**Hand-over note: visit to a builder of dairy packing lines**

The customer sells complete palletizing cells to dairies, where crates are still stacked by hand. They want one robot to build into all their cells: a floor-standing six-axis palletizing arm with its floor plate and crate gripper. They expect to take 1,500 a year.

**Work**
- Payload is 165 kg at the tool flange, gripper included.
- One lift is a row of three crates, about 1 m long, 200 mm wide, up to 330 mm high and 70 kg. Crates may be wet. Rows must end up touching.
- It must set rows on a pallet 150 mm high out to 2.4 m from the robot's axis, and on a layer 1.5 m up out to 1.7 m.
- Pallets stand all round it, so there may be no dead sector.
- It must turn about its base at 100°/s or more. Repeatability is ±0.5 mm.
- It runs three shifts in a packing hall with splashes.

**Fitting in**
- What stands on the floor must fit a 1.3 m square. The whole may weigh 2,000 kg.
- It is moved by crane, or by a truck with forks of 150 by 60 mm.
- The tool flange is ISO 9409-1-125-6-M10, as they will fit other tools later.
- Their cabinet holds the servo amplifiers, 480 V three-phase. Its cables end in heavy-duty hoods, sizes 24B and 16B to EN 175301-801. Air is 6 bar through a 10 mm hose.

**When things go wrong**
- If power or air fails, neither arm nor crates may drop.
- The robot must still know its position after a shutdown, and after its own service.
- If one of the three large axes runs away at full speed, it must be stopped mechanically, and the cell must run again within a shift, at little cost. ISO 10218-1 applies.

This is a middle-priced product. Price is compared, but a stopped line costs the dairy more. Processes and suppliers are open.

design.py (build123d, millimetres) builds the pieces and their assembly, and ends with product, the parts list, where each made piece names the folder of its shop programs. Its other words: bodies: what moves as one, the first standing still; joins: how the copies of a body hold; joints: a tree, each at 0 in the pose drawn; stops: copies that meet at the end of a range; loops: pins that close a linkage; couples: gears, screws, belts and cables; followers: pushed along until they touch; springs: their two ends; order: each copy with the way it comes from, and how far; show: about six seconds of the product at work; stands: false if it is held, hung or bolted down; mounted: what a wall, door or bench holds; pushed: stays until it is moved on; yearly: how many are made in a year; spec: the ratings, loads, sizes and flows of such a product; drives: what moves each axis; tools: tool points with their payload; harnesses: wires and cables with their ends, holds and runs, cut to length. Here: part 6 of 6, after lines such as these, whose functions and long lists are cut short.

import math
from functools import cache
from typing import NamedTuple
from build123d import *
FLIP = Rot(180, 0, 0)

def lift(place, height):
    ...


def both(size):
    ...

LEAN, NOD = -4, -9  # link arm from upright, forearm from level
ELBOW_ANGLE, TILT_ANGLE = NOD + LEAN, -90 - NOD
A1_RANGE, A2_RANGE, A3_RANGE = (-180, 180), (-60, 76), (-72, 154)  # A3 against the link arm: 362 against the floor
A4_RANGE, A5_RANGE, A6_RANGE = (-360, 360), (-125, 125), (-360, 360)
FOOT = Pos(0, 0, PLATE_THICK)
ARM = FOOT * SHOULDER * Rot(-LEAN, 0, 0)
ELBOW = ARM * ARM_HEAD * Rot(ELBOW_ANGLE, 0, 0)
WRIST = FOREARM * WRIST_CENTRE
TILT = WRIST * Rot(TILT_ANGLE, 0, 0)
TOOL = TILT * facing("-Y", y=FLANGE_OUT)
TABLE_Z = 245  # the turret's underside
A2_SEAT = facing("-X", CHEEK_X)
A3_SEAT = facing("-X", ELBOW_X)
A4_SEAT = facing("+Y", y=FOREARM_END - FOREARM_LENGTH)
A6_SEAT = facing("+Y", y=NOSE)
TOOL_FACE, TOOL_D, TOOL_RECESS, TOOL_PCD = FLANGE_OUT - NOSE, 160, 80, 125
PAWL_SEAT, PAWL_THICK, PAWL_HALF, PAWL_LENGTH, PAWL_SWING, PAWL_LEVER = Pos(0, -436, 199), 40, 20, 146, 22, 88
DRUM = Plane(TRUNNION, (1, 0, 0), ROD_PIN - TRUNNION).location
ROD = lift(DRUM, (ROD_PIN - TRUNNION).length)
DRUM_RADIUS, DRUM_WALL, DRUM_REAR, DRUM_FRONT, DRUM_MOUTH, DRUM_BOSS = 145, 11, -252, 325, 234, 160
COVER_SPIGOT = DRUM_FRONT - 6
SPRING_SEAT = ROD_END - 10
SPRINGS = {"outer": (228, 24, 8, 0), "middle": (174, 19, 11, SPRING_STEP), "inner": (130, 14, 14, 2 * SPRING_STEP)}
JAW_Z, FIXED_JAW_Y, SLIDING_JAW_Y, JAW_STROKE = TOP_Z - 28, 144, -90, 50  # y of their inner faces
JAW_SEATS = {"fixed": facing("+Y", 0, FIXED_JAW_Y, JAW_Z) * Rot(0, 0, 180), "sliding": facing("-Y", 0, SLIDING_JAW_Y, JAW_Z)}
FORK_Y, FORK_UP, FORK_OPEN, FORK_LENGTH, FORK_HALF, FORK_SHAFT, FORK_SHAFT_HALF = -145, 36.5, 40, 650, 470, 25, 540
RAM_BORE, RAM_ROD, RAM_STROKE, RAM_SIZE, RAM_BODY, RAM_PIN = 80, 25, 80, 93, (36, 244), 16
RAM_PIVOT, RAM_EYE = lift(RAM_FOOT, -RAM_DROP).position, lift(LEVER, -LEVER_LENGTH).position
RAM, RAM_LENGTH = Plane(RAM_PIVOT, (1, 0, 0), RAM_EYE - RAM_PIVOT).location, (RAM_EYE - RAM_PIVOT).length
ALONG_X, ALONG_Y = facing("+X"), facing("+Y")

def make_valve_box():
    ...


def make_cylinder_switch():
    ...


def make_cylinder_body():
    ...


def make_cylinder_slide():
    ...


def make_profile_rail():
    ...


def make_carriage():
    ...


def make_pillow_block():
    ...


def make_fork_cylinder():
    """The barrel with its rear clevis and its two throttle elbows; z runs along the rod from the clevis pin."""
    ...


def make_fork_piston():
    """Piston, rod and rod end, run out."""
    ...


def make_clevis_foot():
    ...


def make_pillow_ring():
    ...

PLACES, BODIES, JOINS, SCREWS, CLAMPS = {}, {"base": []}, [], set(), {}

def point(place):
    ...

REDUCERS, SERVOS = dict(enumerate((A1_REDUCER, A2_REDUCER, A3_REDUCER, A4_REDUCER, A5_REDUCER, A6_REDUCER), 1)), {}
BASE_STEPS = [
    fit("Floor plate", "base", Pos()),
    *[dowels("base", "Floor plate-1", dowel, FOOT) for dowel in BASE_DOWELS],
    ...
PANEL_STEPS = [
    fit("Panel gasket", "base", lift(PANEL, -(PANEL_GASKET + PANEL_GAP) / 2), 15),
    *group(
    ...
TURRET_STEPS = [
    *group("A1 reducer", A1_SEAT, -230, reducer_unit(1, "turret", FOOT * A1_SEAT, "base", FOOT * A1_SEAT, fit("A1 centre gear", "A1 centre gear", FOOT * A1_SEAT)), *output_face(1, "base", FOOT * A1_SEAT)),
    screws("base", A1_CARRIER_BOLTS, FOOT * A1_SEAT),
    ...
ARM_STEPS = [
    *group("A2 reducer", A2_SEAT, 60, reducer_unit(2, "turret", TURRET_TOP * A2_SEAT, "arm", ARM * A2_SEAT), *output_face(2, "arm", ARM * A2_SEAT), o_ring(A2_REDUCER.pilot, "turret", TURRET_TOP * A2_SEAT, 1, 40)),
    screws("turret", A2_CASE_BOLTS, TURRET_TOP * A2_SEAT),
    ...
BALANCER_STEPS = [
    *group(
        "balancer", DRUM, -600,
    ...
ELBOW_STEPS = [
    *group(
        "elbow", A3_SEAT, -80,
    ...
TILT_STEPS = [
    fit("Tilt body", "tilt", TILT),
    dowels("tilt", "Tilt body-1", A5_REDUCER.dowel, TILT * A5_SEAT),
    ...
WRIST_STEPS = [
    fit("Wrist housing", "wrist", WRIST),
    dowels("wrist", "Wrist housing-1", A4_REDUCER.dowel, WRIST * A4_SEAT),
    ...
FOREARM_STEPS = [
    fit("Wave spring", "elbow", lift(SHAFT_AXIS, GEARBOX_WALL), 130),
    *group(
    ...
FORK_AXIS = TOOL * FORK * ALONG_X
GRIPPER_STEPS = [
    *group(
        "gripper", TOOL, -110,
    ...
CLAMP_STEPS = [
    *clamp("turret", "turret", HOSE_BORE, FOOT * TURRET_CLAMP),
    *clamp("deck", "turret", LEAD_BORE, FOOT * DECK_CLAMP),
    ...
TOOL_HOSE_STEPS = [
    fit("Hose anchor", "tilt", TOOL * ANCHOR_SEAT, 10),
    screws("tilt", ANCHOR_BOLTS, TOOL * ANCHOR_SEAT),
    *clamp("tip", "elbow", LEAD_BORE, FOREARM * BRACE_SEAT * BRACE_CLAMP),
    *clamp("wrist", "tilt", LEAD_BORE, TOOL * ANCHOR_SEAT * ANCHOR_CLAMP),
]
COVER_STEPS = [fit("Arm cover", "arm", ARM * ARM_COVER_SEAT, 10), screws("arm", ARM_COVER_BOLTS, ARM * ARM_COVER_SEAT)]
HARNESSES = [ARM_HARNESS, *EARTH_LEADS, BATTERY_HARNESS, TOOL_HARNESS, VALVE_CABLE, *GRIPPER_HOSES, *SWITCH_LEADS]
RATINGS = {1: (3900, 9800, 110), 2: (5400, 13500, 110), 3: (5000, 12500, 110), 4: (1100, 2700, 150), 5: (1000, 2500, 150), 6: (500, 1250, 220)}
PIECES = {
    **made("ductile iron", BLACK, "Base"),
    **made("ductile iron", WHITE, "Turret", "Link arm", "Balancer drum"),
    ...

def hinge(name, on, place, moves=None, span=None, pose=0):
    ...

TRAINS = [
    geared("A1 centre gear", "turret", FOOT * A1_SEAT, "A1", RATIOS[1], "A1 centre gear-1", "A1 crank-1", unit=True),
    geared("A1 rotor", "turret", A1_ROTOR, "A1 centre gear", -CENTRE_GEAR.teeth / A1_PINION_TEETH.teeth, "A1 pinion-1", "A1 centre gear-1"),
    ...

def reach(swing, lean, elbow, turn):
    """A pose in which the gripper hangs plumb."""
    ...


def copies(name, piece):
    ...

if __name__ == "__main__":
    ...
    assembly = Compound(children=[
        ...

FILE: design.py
        *copies("Valve box", make_valve_box()),  # Valve box
        *copies("Cylinder body", make_cylinder_body()),  # Cylinder body
        *copies("Cylinder slide", make_cylinder_slide()),  # Cylinder slide
        *copies("Fork cylinder", make_fork_cylinder()),  # Fork cylinder
        *copies("Fork piston", make_fork_piston()),  # Fork piston
        *copies("Clevis foot", make_clevis_foot()),  # Clevis foot
        *copies("Cylinder switch", make_cylinder_switch()),  # Cylinder switch
        *copies("Pillow block", make_pillow_block()),  # Pillow block
        *copies("Pillow block ring", make_pillow_ring()),  # Pillow block ring
        *copies("Profile rail", make_profile_rail()),  # Profile rail
        *copies("Carriage", make_carriage()),  # Carriage
    ])

product = {
    "name": "Six-axis palletizing robot, 165 kg",
    "yearly": 1500,
    "pieces": PIECES,
    "bodies": BODIES,
    "joins": JOINS,
    "joints": [
        hinge("A1", "base", lift(FOOT, TABLE_Z), "turret", A1_RANGE),
        hinge("pawl", "base", FOOT * PAWL_SEAT, span=both(PAWL_SWING)),
        hinge("A2", "turret", ARM * A2_SEAT, "arm", A2_RANGE, LEAN),
        hinge("A3", "arm", ELBOW * A3_SEAT * FLIP, "elbow", A3_RANGE, ELBOW_ANGLE),
        hinge("A4", "elbow", WRIST * A4_SEAT, "wrist", A4_RANGE),
        hinge("A5", "wrist", WRIST * ALONG_X, "tilt", A5_RANGE, TILT_ANGLE),
        hinge("A6", "tilt", TILT * A6_SEAT, "flange", A6_RANGE),
        hinge("drum", "turret", DRUM * ALONG_X),  # drum and rod follow A2 through the eye pin
        hinge("rod", "drum", lift(DRUM, DRUM_FRONT)) | {"type": "slide"},
        hinge("jaw", "flange", TOOL * JAW_SEATS["sliding"] * FLIP, span=(0, JAW_STROKE)) | {"type": "slide"},  # from open, 230 between the pads, to 180
        hinge("fork", "flange", FORK_AXIS, span=(0, FORK_OPEN)),  # from open to shut under the cases
        hinge("fork cylinder", "flange", TOOL * RAM * ALONG_X),
        hinge("fork piston", "fork cylinder", lift(TOOL * RAM, RAM_BODY[1])) | {"type": "slide"},
        *[joint for joint, _ in TRAINS],
    ],
    "loops": [{"between": ["rod", "arm"], "at": point(ROD), "axis": [1, 0, 0]}, {"between": ["fork piston", "fork"], "at": point(TOOL * Pos(RAM_EYE)), "axis": [1, 0, 0]}],
    "followers": [{"joint": "pawl", "between": ["Stop pawl-1", "Stop pin-1"], "pushed": True}],
    "stops": [{"joint": "pawl", "at": angle, "between": ["Stop pawl-1", copy]} for angle, copy in zip(both(PAWL_SWING), ("Buffer-2", "Buffer-1"))],
    "couples": [couple for _, couple in TRAINS],
    "springs": [{"copy": f"{which.title()} spring-1", "from": ["rod", point(lift(ROD, SPRING_SEAT + step))], "to": ["drum", point(lift(DRUM, COVER_SPIGOT - step))]} for which, (*_, step) in SPRINGS.items()],
    "drives": [
        # The A6 motor turns with A4 as well as with A5
        *[
            {"joint": f"A{axis}", "by": [SERVOS[axis]["stator"], SERVOS[axis]["rotor"]], "rated": rated, "peak": peak, "speed": speed, "brake": True} | {5: {"with": "A4"}, 6: {"with": "A5"}}.get(axis, {})
            for axis, (rated, peak, speed) in RATINGS.items()
        ],
        {"joint": "jaw", "by": ["Cylinder body-1", "Cylinder slide-1"], "rated": 1260, "peak": 1260, "speed": 300},  # two cylinders that pull 630 N each
        {"joint": "fork", "by": ["Fork cylinder-1", "Fork piston-1"], "rated": 295, "peak": 295, "speed": 120},
    ],
    "tools": [{"on": "Tool flange-1", "at": point(TOOL), "payload_kg": 165}],  # the gripper counts toward it
    "harnesses": HARNESSES,
    "order": [*BASE_STEPS, *TURRET_STEPS, *ARM_STEPS, *BALANCER_STEPS, *ELBOW_STEPS, *FOREARM_STEPS, *CLAMP_STEPS, *PANEL_STEPS, *COVER_STEPS, *GRIPPER_STEPS, *TOOL_HOSE_STEPS],
    "show": [
        {"move": {"jaw": JAW_STROKE, "fork": FORK_OPEN}, "seconds": 0.5},
        {"move": reach(0, -12, 4, 0), "seconds": 0.6},
        {"move": reach(100, 0, 10, 90), "seconds": 1.2},
        {"move": reach(100, 23.5, 13.3, 90), "seconds": 0.8},
        {"move": {"fork": 0}, "seconds": 0.5},
        {"move": reach(100, 24, 12, 90), "seconds": 0.4},
        {"move": {"jaw": 0}, "seconds": 0.4},
        {"move": reach(100, 0, 14, 90), "seconds": 0.7},
        {"move": reach(45, -10, 4, 40) | {"A4": 25}, "seconds": 0.8},
        {"move": reach(0, 0, 0, 0), "seconds": 1},
    ],
    "stands": False,
    "mounted": ["Floor plate-1"],  # by six M20 anchors, which belong to the floor
    "spec": {
        "grams": 1170000 + 230000 + 70000,
        "volts": 480,
        "mates": [["Tool flange-1", f"PCD {TOOL_PCD}"]],
        "loads": [{"on": "Tool flange-1", "newtons": 1620, "way": [0, 0, -1], "at": point(TOOL)}],
    },
}
